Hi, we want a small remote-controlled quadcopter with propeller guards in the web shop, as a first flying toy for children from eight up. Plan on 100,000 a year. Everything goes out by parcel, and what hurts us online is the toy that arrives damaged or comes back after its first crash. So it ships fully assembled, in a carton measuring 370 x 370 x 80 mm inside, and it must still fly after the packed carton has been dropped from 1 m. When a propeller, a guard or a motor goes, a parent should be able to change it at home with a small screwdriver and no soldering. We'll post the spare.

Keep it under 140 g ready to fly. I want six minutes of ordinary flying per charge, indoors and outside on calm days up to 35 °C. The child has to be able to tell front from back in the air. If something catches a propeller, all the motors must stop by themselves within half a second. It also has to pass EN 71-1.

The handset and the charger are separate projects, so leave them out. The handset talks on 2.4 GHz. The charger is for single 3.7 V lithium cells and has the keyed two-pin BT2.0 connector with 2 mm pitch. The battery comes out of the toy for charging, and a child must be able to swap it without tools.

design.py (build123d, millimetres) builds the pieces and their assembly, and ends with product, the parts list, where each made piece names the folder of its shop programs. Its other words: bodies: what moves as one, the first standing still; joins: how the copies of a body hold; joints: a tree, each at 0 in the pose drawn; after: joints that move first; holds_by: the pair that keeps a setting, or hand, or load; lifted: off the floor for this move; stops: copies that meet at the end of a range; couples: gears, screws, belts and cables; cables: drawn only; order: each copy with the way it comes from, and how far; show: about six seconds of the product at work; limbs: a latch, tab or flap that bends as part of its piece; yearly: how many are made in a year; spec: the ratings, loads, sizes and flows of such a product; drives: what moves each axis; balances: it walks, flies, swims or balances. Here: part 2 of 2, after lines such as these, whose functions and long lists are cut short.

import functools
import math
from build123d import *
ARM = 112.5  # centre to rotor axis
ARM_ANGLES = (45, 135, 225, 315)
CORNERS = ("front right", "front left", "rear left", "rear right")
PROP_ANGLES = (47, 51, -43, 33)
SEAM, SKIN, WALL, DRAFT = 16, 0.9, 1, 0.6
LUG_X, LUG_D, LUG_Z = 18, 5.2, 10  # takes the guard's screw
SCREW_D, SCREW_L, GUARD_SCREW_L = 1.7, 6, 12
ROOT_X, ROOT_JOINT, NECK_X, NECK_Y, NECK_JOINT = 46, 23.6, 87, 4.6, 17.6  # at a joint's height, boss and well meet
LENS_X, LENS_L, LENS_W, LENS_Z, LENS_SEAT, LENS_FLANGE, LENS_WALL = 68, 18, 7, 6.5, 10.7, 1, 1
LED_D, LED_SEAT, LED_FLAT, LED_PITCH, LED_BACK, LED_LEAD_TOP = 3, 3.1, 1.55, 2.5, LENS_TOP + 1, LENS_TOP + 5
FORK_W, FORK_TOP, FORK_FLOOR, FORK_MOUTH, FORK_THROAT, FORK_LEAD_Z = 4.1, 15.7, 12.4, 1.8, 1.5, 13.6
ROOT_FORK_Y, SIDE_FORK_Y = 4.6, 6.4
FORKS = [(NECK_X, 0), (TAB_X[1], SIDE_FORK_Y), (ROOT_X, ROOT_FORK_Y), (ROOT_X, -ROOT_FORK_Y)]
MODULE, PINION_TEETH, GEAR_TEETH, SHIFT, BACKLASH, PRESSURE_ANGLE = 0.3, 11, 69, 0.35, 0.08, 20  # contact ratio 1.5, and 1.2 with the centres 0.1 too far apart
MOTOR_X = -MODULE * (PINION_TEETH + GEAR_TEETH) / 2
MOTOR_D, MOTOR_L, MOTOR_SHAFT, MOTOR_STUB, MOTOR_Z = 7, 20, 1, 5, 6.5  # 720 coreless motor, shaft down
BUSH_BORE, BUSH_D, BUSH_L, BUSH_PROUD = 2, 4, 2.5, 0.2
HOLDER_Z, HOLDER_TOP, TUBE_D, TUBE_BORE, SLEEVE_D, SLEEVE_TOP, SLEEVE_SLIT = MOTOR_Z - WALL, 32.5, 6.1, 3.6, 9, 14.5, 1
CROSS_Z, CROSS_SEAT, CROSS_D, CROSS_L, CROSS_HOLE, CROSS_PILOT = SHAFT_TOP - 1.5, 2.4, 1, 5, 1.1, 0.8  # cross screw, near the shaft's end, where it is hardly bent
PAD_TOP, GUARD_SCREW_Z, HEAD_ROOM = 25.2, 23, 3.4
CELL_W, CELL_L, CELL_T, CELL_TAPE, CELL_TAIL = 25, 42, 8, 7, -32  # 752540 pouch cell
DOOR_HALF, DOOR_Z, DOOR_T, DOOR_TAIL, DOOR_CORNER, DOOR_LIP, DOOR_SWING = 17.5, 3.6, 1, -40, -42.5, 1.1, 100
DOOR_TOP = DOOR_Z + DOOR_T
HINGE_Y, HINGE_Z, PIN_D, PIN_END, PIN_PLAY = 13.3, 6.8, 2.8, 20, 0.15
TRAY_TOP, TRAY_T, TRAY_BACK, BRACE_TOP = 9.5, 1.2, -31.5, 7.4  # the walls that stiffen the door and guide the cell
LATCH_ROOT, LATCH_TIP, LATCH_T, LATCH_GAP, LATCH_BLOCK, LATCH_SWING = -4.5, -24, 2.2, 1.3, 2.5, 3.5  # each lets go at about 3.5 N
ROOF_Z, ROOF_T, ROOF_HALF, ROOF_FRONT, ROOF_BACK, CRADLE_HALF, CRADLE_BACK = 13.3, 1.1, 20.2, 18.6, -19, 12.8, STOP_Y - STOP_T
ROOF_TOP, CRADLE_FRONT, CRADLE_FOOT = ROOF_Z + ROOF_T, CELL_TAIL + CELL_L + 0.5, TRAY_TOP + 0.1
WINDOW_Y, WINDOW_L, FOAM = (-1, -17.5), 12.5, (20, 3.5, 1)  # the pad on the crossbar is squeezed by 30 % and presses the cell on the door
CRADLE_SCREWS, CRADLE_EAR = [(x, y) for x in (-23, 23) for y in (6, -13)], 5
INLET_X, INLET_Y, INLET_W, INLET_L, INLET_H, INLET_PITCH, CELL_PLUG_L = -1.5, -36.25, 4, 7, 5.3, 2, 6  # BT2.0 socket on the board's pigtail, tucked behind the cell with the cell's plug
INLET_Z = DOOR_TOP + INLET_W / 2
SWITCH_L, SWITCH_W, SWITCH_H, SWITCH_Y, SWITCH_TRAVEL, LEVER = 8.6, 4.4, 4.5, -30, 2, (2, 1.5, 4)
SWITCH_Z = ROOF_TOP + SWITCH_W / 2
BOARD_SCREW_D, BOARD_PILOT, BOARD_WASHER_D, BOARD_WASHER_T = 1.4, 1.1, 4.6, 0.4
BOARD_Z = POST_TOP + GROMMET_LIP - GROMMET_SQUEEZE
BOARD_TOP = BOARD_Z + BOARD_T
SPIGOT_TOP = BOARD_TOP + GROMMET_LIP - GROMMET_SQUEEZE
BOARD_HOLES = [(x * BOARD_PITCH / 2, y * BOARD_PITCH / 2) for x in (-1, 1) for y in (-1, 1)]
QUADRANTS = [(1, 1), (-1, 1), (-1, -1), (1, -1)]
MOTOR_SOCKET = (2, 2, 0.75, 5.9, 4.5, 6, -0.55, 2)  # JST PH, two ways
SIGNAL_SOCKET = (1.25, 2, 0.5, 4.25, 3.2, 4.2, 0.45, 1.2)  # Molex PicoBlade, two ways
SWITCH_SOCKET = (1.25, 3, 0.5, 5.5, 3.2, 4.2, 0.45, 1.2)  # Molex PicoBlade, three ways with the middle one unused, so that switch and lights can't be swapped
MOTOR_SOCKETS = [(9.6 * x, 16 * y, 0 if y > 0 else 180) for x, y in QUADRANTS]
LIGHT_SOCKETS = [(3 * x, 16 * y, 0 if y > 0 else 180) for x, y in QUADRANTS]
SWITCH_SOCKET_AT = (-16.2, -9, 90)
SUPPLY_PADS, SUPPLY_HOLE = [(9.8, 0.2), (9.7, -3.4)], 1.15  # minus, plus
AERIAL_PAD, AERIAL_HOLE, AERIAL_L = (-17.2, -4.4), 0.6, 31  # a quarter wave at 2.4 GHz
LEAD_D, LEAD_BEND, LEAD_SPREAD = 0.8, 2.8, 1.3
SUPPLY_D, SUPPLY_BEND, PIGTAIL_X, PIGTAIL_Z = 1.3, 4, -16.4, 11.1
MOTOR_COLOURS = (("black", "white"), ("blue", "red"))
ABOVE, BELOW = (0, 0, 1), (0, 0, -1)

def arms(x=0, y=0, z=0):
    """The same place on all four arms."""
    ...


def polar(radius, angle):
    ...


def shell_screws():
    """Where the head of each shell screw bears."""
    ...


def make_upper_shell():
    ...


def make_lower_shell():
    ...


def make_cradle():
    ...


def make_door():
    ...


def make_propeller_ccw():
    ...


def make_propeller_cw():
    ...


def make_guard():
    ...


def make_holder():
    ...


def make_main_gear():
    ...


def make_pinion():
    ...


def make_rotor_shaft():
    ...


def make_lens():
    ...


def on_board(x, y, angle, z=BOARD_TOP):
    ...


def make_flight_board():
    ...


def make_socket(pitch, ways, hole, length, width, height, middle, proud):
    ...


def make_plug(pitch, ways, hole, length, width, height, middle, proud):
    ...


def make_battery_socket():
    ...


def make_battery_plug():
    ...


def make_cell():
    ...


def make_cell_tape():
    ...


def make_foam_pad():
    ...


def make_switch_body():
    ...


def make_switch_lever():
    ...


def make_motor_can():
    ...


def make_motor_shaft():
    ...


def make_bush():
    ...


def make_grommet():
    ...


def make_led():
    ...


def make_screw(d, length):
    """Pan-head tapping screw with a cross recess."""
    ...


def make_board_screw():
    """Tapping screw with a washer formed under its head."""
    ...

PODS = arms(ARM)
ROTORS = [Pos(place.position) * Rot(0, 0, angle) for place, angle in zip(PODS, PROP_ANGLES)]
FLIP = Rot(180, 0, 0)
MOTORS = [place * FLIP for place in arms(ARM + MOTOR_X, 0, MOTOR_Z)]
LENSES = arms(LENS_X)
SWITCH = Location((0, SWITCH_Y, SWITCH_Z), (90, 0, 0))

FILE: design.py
INLET = Pos(INLET_X, INLET_Y, INLET_Z) * Rot(0, 0, 90) * Rot(0, 90, 0)
CELL = Pos(0, CELL_TAIL, DOOR_TOP)


def lead(d, colour, *points):
    return {"d": d, "finish": f"{colour} plastic", "through": [["frame", [round(v, 2) for v in at], [round(v, 3) for v in Vector(way).normalized()]] for at, way in points]}


def along_arm(k, *points):
    return [(Vector(at).rotate(Axis.Z, ARM_ANGLES[k]), Vector(way).rotate(Axis.Z, ARM_ANGLES[k])) for at, way in points]


def into_plug(place, kind, pole, heading):
    """The last bend of a lead, which comes along heading and drops into the first or last way of its plug."""
    pitch, ways, _, _, _, height, middle, proud = kind
    top, heading = (on_board(*place) * Pos(pole * (ways - 1) * pitch / 2, middle, height + proud)).position, Vector(heading).normalized()
    return [(top - heading * LEAD_BEND + Vector(0, 0, LEAD_BEND), heading), (top, (0, 0, -1))]


def in_fork(n, side):
    x, y = FORKS[n]
    return (x, y + side * LEAD_D / 2, FORK_LEAD_Z), (-1, 0, 0)


def motor_lead(k, side):
    """Over the can's rim, down behind it, through three forks and up to the board."""
    (x, y), motor, out, top = QUADRANTS[k], ARM + MOTOR_X, side * LEAD_SPREAD, MOTOR_Z + MOTOR_L - 0.4
    run = along_arm(k, ((motor, out, top), (0, 0, 1)), ((motor - LEAD_BEND, out, top + LEAD_BEND), (-1, 0, 0)), ((motor - 2 * LEAD_BEND, out, top), (0, 0, -1)),
                    ((NECK_X + 7, side * LEAD_D / 2, SEAM), (-1, 0, -1.5)), in_fork(0, side), ((NECK_X - 3, side * LEAD_D / 2, FORK_LEAD_Z), (-1, 0, 0)), in_fork(1, side), in_fork(2, side),
                    ((38, ROOT_FORK_Y + side * LEAD_D, SEAM + 1.5), (-1, 0, 1.3)), ((31, side * LEAD_SPREAD + 2 * x * y + 2, 27.5), (-1, 0.1 * x * y - 0.2, 0.9)))
    return lead(LEAD_D, MOTOR_COLOURS[k % 2][side > 0], *run, *into_plug(MOTOR_SOCKETS[k], MOTOR_SOCKET, -side, (-x, -0.7 * y, 0)))


def light_lead(k, side):
    """From the LED's legs through the fourth fork and up to the board."""
    (x, y), out = QUADRANTS[k], side * LED_PITCH / 2
    run = along_arm(k, ((LENS_X, out, LED_LEAD_TOP), (0, 0, 1)), ((LENS_X - 3.3, out, LED_LEAD_TOP + 3.3), (-1, 0, 0)), in_fork(3, side),
                    ((37, side * LEAD_D - ROOT_FORK_Y, SEAM + 1), (-1, 0.2 * x * y, 0.9)), ((27, 6 * x * y + side * 0.7, 25), (-1, 0.5 * x * y, 0.45)))
    return lead(LEAD_D, "red" if side > 0 else "black", *run, *into_plug(LIGHT_SOCKETS[k], SIGNAL_SOCKET, -side, (-0.6 * x, -y, 0)))


def switch_lead(pole):
    x, y = (pole + 1) * SWITCH_TRAVEL / 2, SWITCH_Y + 3
    drop, lane = into_plug(SWITCH_SOCKET_AT, SWITCH_SOCKET, pole, (-1, 0, 0)), pole * SWITCH_SOCKET[0] / 2
    _, across, level = drop[0][0]
    return lead(LEAD_D, "yellow", ((x, y, SWITCH_Z), (0, 1, 0)), ((x, y + LEAD_BEND, SWITCH_Z + LEAD_BEND), (0, 0, 1)), ((lane, y + LEAD_BEND, level - 4), (0, 0, 1)),
                ((lane, y + LEAD_BEND + 4, level), (0, 1, 0)), ((lane, across - 4, level), (0, 1, 0)), ((lane - 4, across, level), (-1, 0, 0)), *drop)


def cell_lead(colour, x, z, pole):
    """From the taped end over the mated pair, and in a loop back into the plug."""
    end, pin, tail = INLET_X + INLET_L / 2 + CELL_PLUG_L, INLET_Y + pole * INLET_PITCH / 2, CELL_TAIL - SUPPLY_BEND
    return lead(SUPPLY_D, colour, ((x, CELL_TAIL, z), (0, -1, 0)), ((x + SUPPLY_BEND, tail, z), (1, 0, 0)), ((end + 1, pin - 0.5, INLET_Z + 2 * SUPPLY_BEND - 0.2), (1, 0, 0)),
                ((end + 0.5 + SUPPLY_BEND, pin - 0.5, INLET_Z + SUPPLY_BEND), (0, 0, -1)), ((end, pin, INLET_Z), (-1, 0, 0)))


def pigtail(colour, pad, pole):
    """From under the board across the cradle, down its left notch, and loose along the bay to the socket. With the door open, 40 mm of it are free."""
    (x, y), level, lane, pin = pad, BOARD_Z - SUPPLY_BEND, PIGTAIL_Z + pole * (SUPPLY_D + 0.2) / 2, INLET_Y + pole * INLET_PITCH / 2
    return lead(SUPPLY_D, colour, ((x, y, BOARD_Z), (0, 0, -1)), ((x - SUPPLY_BEND, y, level), (-1, 0, 0)), ((PIGTAIL_X + 5, 1.5 - 2 * pole, level), (-1, 0, 0)),
                ((PIGTAIL_X, -3 - pole, lane + 2.6), (0, -1, -0.6)), ((PIGTAIL_X, -11, lane), (0, -1, 0)), ((PIGTAIL_X, LATCH_TIP, lane), (0, -1, 0)), ((PIGTAIL_X, TRAY_BACK, lane - 1.5), (0, -1, -0.3)),
                ((PIGTAIL_X + SUPPLY_BEND, pin - 0.7, lane - 3.3), (1, 0, -0.3)), ((INLET_X - INLET_L / 2, pin, INLET_Z), (1, 0, 0)))


def aerial():
    x, y = AERIAL_PAD
    return lead(LEAD_D, "grey", ((x, y, BOARD_TOP), (0, 0, 1)), ((x - 2, y + 4, BOARD_TOP + 4.5), (-0.5, 1, 0)), ((x - 12, y + AERIAL_L - 5, BOARD_TOP + 3), (-0.4, 1, 0)))


def copies(name, count=4):
    return [f"{name}-{n + 1}" for n in range(count)]


def put(names, way, travel):
    return {"put": names, "from": list(way), "travel": travel}


def drive_steps(n):
    """One rotor drive, built aside. It is carried by the end of its shaft, with the holder riding on the gear, until it stands in its pod."""
    return [{"group": f"motor {n}", "steps": [{"put": [f"Motor-{n}", f"Motor shaft-{n}"]}, put([f"Pinion-{n}"], BELOW, 8)]},
            {"group": f"spindle {n}", "steps": [{"put": [f"Rotor shaft-{n}"]}, put([f"Main gear-{n}"], ABOVE, 48)]},
            {"group": f"drive {n}", "steps": [{"put": [f"Motor holder-{n}"]}, put([f"Bush-{n}"], BELOW, 8), put([f"Bush-{n + 4}"], ABOVE, 8),
                                               put([f"@motor {n}"], ABOVE, 35), put([f"@spindle {n}"], BELOW, 46)]},
            put([f"@drive {n}"], ABOVE, 35)]


if __name__ == "__main__":
    propeller_ccw, propeller_cw, guard, holder, lens = make_propeller_ccw(), make_propeller_cw(), make_guard(), make_holder(), make_lens()
    main_gear, pinion, rotor_shaft, can, motor_shaft, led = make_main_gear(), make_pinion(), make_rotor_shaft(), make_motor_can(), make_motor_shaft(), make_led()
    bush, grommet, board_screw = make_bush(), make_grommet(), make_board_screw()
    screw, guard_screw, cross_screw = make_screw(SCREW_D, SCREW_L), make_screw(SCREW_D, GUARD_SCREW_L), make_screw(CROSS_D, CROSS_L)
    motor_socket, motor_plug, signal_socket, signal_plug = make_socket(*MOTOR_SOCKET), make_plug(*MOTOR_SOCKET), make_socket(*SIGNAL_SOCKET), make_plug(*SIGNAL_SOCKET)
    assembly = Compound(children=[
        Location() * make_lower_shell(),  # Lower shell-1
        Location() * make_upper_shell(),  # Upper shell-1
        Location() * make_cradle(),  # Battery cradle-1
        Location() * make_door(),  # Battery door-1
        *[place * propeller_ccw for place in ROTORS[0::2]],  # Propeller CCW
        *[place * propeller_cw for place in ROTORS[1::2]],  # Propeller CW
        *[place * guard for place in PODS[:2]],  # Front guard
        *[place * guard for place in PODS[2:]],  # Rear guard
        *[place * holder for place in PODS],  # Motor holder
        *[place * Pos(0, 0, z) * bush for z in (HOLDER_Z - BUSH_PROUD, HOLDER_TOP + BUSH_PROUD - BUSH_L) for place in PODS],  # Bush
        *[place * main_gear for place in PODS],  # Main gear
        *[place * rotor_shaft for place in ROTORS],  # Rotor shaft
        *[place * pinion for place in arms(ARM + MOTOR_X)],  # Pinion
        *[place * can for place in MOTORS],  # Motor
        *[place * motor_shaft for place in MOTORS],  # Motor shaft
        *[place * lens for place in LENSES[:2]],  # Red lens
        *[place * lens for place in LENSES[2:]],  # Green lens
        *[place * FLIP * Rot(0, 0, 90) * led for place in arms(LENS_X, 0, LED_BACK)],  # LED
        Pos(0, 0, BOARD_Z) * make_flight_board(),  # Flight board-1
        *[Pos(x, y, BOARD_Z) * grommet for x, y in BOARD_HOLES],  # Board grommet
        *[on_board(*place) * motor_socket for place in MOTOR_SOCKETS],  # Motor socket
        *[on_board(*place) * motor_plug for place in MOTOR_SOCKETS],  # Motor plug
        *[on_board(*place) * signal_socket for place in LIGHT_SOCKETS],  # Signal socket
        *[on_board(*place) * signal_plug for place in LIGHT_SOCKETS],  # Signal plug
        on_board(*SWITCH_SOCKET_AT) * make_socket(*SWITCH_SOCKET),  # Three-way socket-1
        on_board(*SWITCH_SOCKET_AT) * make_plug(*SWITCH_SOCKET),  # Three-way plug-1
        SWITCH * make_switch_body(),  # Power switch-1
        SWITCH * make_switch_lever(),  # Switch lever-1
        CELL * make_cell(),  # Cell-1
        CELL * make_cell_tape(),  # Cell tape-1
        Pos(0, sum(WINDOW_Y) / 2, ROOF_Z) * make_foam_pad(),  # Cell pad-1
        INLET * make_battery_socket(),  # Battery socket-1
        INLET * make_battery_plug(),  # Battery plug-1
        *[place * FLIP * screw for place in shell_screws()],  # Shell screw
        *[Pos(x, y, ROOF_TOP) * screw for x, y in CRADLE_SCREWS],  # Cradle screw
        *[Pos(x, y, SPIGOT_TOP) * board_screw for x, y in BOARD_HOLES],  # Board screw
        *[place * guard_screw for place in arms(ARM + LUG_X, 0, GUARD_SCREW_Z)],  # Guard screw
        *[place * Location((0, -CROSS_SEAT, CROSS_Z), (90, 0, 0)) * cross_screw for place in ROTORS],  # Propeller screw
    ])

MOTOR_NAME = "coreless motor 7 x 20, knurled shaft 1, 3.7 V, 48000 rpm"  # two of each sense, told by their leads' colours, listed as one kind
CELL_NAME = "lithium polymer pouch cell 752540, 3.7 V, 500 mAh, 25C, with protection board and thermistor"
SWITCH_NAME = "slide switch SPDT, 8.6 x 4.4, 2 mm travel, lever 4, solder lugs"
PROPELLERS = ["Propeller CCW-1", "Propeller CW-1", "Propeller CCW-2", "Propeller CW-2"]
LENS_NAMES = copies("Red lens", 2) + copies("Green lens", 2)
BOARD_SOCKETS = copies("Motor socket") + copies("Signal socket") + ["Three-way socket-1"]
BOARD_PLUGS = [socket.replace("socket", "plug") for socket in BOARD_SOCKETS]
NUMBERED = list(enumerate(CORNERS, 1))
SPIN = {f"{corner} rotor": 1 if n % 2 else -1 for n, corner in NUMBERED}

product = {
    "name": "Toy quadcopter with propeller guards",
    "yearly": 100000,
    "pieces": {
        "Upper shell": {"folder": "upper_shell", "material": "ABS", "finish": "white plastic"},
        "Lower shell": {"folder": "lower_shell", "material": "ABS", "finish": "white plastic"},
        "Battery cradle": {"folder": "cradle", "material": "ABS", "finish": "white plastic"},
        "Battery door": {"folder": "door", "material": "ABS", "finish": "white plastic"},
        "Propeller CCW": {"folder": "propeller_ccw", "material": "PP", "finish": "white plastic"},
        "Propeller CW": {"folder": "propeller_cw", "material": "PP", "finish": "white plastic"},
        "Front guard": {"folder": "guard", "material": "ABS", "finish": "#e0483c plastic"},
        "Rear guard": {"folder": "guard", "material": "ABS", "finish": "white plastic"},
        "Motor holder": {"folder": "motor_holder", "material": "PA6-GF30", "finish": "black plastic"},
        "Main gear": {"folder": "main_gear", "material": "acetal (POM)", "finish": "white plastic"},
        "Pinion": {"folder": "pinion", "material": "PA6", "finish": "#e8e2cc plastic"},
        "Rotor shaft": {"folder": "rotor_shaft", "material": "stainless steel 304", "finish": "steel"},
        "Red lens": {"folder": "lens", "material": "PC", "finish": "#e0483c clear plastic"},
        "Green lens": {"folder": "lens", "material": "PC", "finish": "#2fae84 clear plastic"},
        "Flight board": {"folder": "flight_board", "material": "FR4", "finish": "green"},
        "Motor": {"bought": MOTOR_NAME, "material": "steel, nickel plated", "finish": "nickel", "grams": 3.31},
        "Motor shaft": {"bought": MOTOR_NAME, "material": "stainless steel", "finish": "steel", "grams": 0.18},
        "Bush": {"bought": "sintered bronze bush 2 x 4 x 2.5, oiled", "material": "sintered bronze", "finish": "bronze", "grams": 0.15},
        "LED": {"bought": "LED 3", "finish": "clear"},
        "Board grommet": {"bought": "silicone damping grommet, bore 3, for a 4 mm hole in a 1 mm board", "material": "silicone", "finish": "black rubber", "grams": 0.04},
        "Motor socket": {"bought": "JST PH socket B2B-PH-K, 2 ways, 2 A", "material": "PA6", "finish": "white plastic", "grams": 0.13},
        "Motor plug": {"bought": "JST PH plug PHR-2, 2 ways, 2 A, crimped", "material": "PA6", "finish": "white plastic", "grams": 0.1},
        "Signal socket": {"bought": "PicoBlade socket 53047-0210, 2 ways, 1 A", "material": "PA6", "finish": "#e8e2cc plastic", "grams": 0.06},
        "Signal plug": {"bought": "PicoBlade plug 51021-0200, 2 ways, 1 A, crimped", "material": "PA6", "finish": "#e8e2cc plastic", "grams": 0.04},
        "Three-way socket": {"bought": "PicoBlade socket 53047-0310, 3 ways, 1 A", "material": "PA6", "finish": "#e8e2cc plastic", "grams": 0.08},
        "Three-way plug": {"bought": "PicoBlade plug 51021-0300, 3 ways, 1 A, crimped", "material": "PA6", "finish": "#e8e2cc plastic", "grams": 0.05},
        "Power switch": {"bought": SWITCH_NAME, "material": "steel", "finish": "blackened steel", "grams": 0.37},
        "Switch lever": {"bought": SWITCH_NAME, "material": "acetal (POM)", "finish": "black plastic", "grams": 0.04},
        "Cell": {"bought": CELL_NAME, "material": "cell in aluminium foil", "finish": "aluminium", "grams": 12.5},
        "Cell tape": {"bought": CELL_NAME, "material": "polyimide tape over a board", "finish": "#d9823c plastic", "grams": 1},
        "Cell pad": {"bought": "self-adhesive polyurethane foam pad 20 x 3.5 x 1", "material": "foam", "finish": "black foam", "grams": 0.02},
        "Battery socket": {"bought": "BT2.0 battery socket, 2 pins at 2 mm, keyed, 9 A", "material": "PA6", "finish": "#b8302a plastic", "grams": 0.25},
        "Battery plug": {"bought": "BT2.0 battery plug, 2 pins at 2 mm, keyed, 9 A", "material": "PA6", "finish": "#b8302a plastic", "grams": 0.25},
        "Shell screw": {"bought": f"TAPPING {SCREW_D}x{SCREW_L}"},
        "Cradle screw": {"bought": f"TAPPING {SCREW_D}x{SCREW_L}"},
        "Board screw": {"bought": f"washer-head tapping screw {BOARD_SCREW_D} x {SCREW_L}, head {BOARD_WASHER_D}", "material": "steel", "finish": "zinc steel", "grams": 0.13,
                        "threads": [{"male": True, "d": BOARD_SCREW_D, "pitch": -0.6, "from": [0, 0, 0], "to": [0, 0, -SCREW_L]}]},
        "Guard screw": {"bought": f"TAPPING {SCREW_D}x{GUARD_SCREW_L}", "finish": "blackened steel"},
        "Propeller screw": {"bought": f"TAPPING {CROSS_D}x{CROSS_L}", "finish": "blackened steel"},
    },
    "bodies": {
        "frame": ["Lower shell-1"],
        **{f"{corner} rotor": [PROPELLERS[n - 1], f"Rotor shaft-{n}", f"Main gear-{n}", f"Propeller screw-{n}"] for n, corner in NUMBERED},
        **{f"{corner} armature": [f"Motor shaft-{n}", f"Pinion-{n}"] for n, corner in NUMBERED},
        "door": ["Battery door-1"],
        "lever": ["Switch lever-1"],
    },
    "joins": [
        *[[f"Bush-{n + more}", f"Motor holder-{n}", "press"] for n, _ in NUMBERED for more in (0, 4)],
        *[[f"{a}-{n}", f"{b}-{n}", "press"] for a, b in (("Motor", "Motor holder"), ("Pinion", "Motor shaft"), ("Main gear", "Rotor shaft")) for n, _ in NUMBERED],
        *[[socket, "Flight board-1", "solder"] for socket in BOARD_SOCKETS],
        *[[plug, plug.replace("plug", "socket"), "press"] for plug in BOARD_PLUGS + ["Battery plug-1"]],
        ["Cell pad-1", "Battery cradle-1", "glue"],
        *[[lens, "Lower shell-1", "glue"] for lens in LENS_NAMES],
        *[[led, lens, "glue"] for led, lens in zip(copies("LED"), LENS_NAMES)],
    ],
    "joints": [
        *[{"name": f"{corner} rotor", "type": "hinge", "on": "frame", "moves": f"{corner} rotor", "at": list(place.position + (0, 0, SEAM)), "axis": [0, 0, 1]} for corner, place in zip(CORNERS, PODS)],
        *[{"name": f"{corner} motor", "type": "hinge", "on": "frame", "moves": f"{corner} armature", "at": list(motor.position), "axis": [0, 0, 1]} for corner, motor in zip(CORNERS, MOTORS)],
        {"name": "battery door", "type": "hinge", "on": "frame", "moves": "door", "at": [0, HINGE_Y, HINGE_Z], "axis": [1, 0, 0], "range": [0, DOOR_SWING],
         "after": {"left latch": LATCH_SWING, "right latch": LATCH_SWING}, "holds_by": ["Battery door-1", "Lower shell-1"], "lifted": True},
        {"name": "power switch", "type": "slide", "on": "frame", "moves": "lever", "at": [0, SWITCH_Y - SWITCH_H, SWITCH_Z], "axis": [1, 0, 0], "range": [0, SWITCH_TRAVEL],
         "holds_by": ["Switch lever-1", "Power switch-1"]},
    ],
    "limbs": [{"name": f"{name} latch", "of": "Battery door-1", "at": [side * (DOOR_HALF - LATCH_T / 2), LATCH_ROOT, DOOR_TOP], "axis": [0, 0, -side], "range": [0, LATCH_SWING],
               "box": [[side * DOOR_HALF - LATCH_T - 0.5, LATCH_TIP - 0.5, 0], [side * DOOR_HALF + LATCH_T + 0.5, LATCH_ROOT - 0.3, TRAY_TOP + 0.5]]} for name, side in (("left", -1), ("right", 1))],
    "stops": [{"joint": "battery door", "at": 0, "between": ["Battery door-1", "Battery cradle-1"]},
              {"joint": "battery door", "at": DOOR_SWING, "between": ["Battery door-1", "Lower shell-1"]},
              *[{"joint": "power switch", "at": at, "between": ["Switch lever-1", "Power switch-1"]} for at in (0, SWITCH_TRAVEL)]],
    "couples": [{"follows": f"{corner} motor", "drive": f"{corner} rotor", "ratio": -GEAR_TEETH / PINION_TEETH, "between": [f"Pinion-{n}", f"Main gear-{n}"]} for n, corner in NUMBERED],
    # 0.74 mN m/A at 1.6 A (2 A at the board's limit) through 69 : 11 at 88 %. Flat out: 4250 rpm and 0.5 N a propeller, 1.7 times the weight. It hovers at 3250 rpm.
    "drives": [{"joint": f"{corner} rotor", "by": [f"Motor-{n}", f"Motor shaft-{n}"], "rated": 0.0065, "peak": 0.008, "speed": 25500, "brake": False} for n, corner in NUMBERED],
    "balances": True,
    # Rails: VBAT, 3.7 V from the cell (12.5 A), 2.6 A in hover, 6.5 A flat out and 8 A at most, by the cell's leads, the battery plug (9 A) and the pigtail to J1 and J12.
    #   VM, the same behind the main transistor Q6, whose gate the power switch pulls down through the yellow pair on the outer ways of J10: off cuts motors and logic.
    #   +3V0, 30 mA from regulator U4, which VM enables, for controller U1, gyro and accelerometer U2 and radio U3, all on the board.
    # Motors: 1.6 A each from VM by their pairs on J2 to J5 (2 A), switched low by Q1 to Q4 (5 A), flywheel diodes D1 to D4.
    #   Unchecked, a blocked winding (1.04 ohm) would draw 4 A. U1 reads each motor's own shunt, R16 to R19, in every pulse and shortens the pulses to hold 2 A.
    #   It works out each motor's mean voltage from VM, the pulses' length and the diode's drop. A motor that for 0.3 s stays at 2 A, or whose voltage over current stays under 1.8 ohm, is jammed,
    #   at any throttle, and all four are cut until the throttle has been shut.
    # Lights: 8 mA each from VM by their pairs on J6 to J9, switched low by Q5. The aerial wire stands in J11; its other end is free. No brakes, encoders or fans.
    "cables": [
        *[route(k, side) for route in (motor_lead, light_lead) for k in range(4) for side in (-1, 1)],
        switch_lead(-1), switch_lead(1),
        cell_lead("red", -6, DOOR_TOP + 5.2, -1), cell_lead("black", -3.5, DOOR_TOP + 6.8, 1),
        pigtail("red", SUPPLY_PADS[1], -1), pigtail("black", SUPPLY_PADS[0], 1),
        aerial(),
    ],
    "order": [
        {"put": ["Lower shell-1"]},
        put(LENS_NAMES, ABOVE, 20),
        put(copies("LED"), ABOVE, 20),
        put(["Battery door-1"], ABOVE, 25),
        put(["Cell-1", "Cell tape-1"], ABOVE, 20),
        # The board comes from the bench with its grommets, sockets, aerial and pigtail, and is screwed to the cradle before that goes in
        {"group": "board", "steps": [{"put": ["Flight board-1"]}, put(copies("Board grommet"), ABOVE, 6), put(BOARD_SOCKETS, ABOVE, 8)]},
        {"group": "cradle", "steps": [{"put": ["Battery cradle-1"]}, put(["Cell pad-1"], BELOW, 12), put(["@board"], ABOVE, 10), put(copies("Board screw"), ABOVE, 15)]},
        put(["@cradle"], ABOVE, 25),
        put(copies("Cradle screw"), ABOVE, 20),
        put(["Power switch-1", "Switch lever-1"], ABOVE, 15),
        *[step for n, _ in NUMBERED for step in drive_steps(n)],
        put(BOARD_PLUGS, ABOVE, 12),
        put(["Upper shell-1"], ABOVE, 40),
        put(copies("Shell screw", 12), BELOW, 26),
        put(copies("Front guard", 2) + copies("Rear guard", 2), ABOVE, 28),
        put(copies("Guard screw"), ABOVE, 20),
        put(PROPELLERS, ABOVE, 30),
        *[put([f"Propeller screw-{n}"], (*polar(1, angle - 90), 0), 10) for n, angle in enumerate(PROP_ANGLES, 1)],
        # Plug and socket are mated in the hand, outside the body, and tucked in over the door's lip
        {"group": "battery plugs", "steps": [{"put": ["Battery socket-1"]}, put(["Battery plug-1"], (1, 0, 0), 10)]},
        {"put": ["@battery plugs"], "path": [[0, 0, DOOR_LIP + 0.5], [0, -15, 0]]},
    ],
    "show": [{"move": {"power switch": SWITCH_TRAVEL}, "seconds": 0.5}, {"light": True, "seconds": 0.5},
             {"move": {joint: 720 * way for joint, way in SPIN.items()}, "seconds": 1.5},
             {"move": {joint: 2520 * way for joint, way in SPIN.items()}, "seconds": 2, "steady": True},
             {"move": {joint: (4320 if way > 0 else 3600) * way for joint, way in SPIN.items()}, "seconds": 1.5, "steady": True}],
    "spec": {"grams": 105, "volts": 3.7, "watts": 10, "run_hours": 0.1, "size": [329, 329, 61]},
}
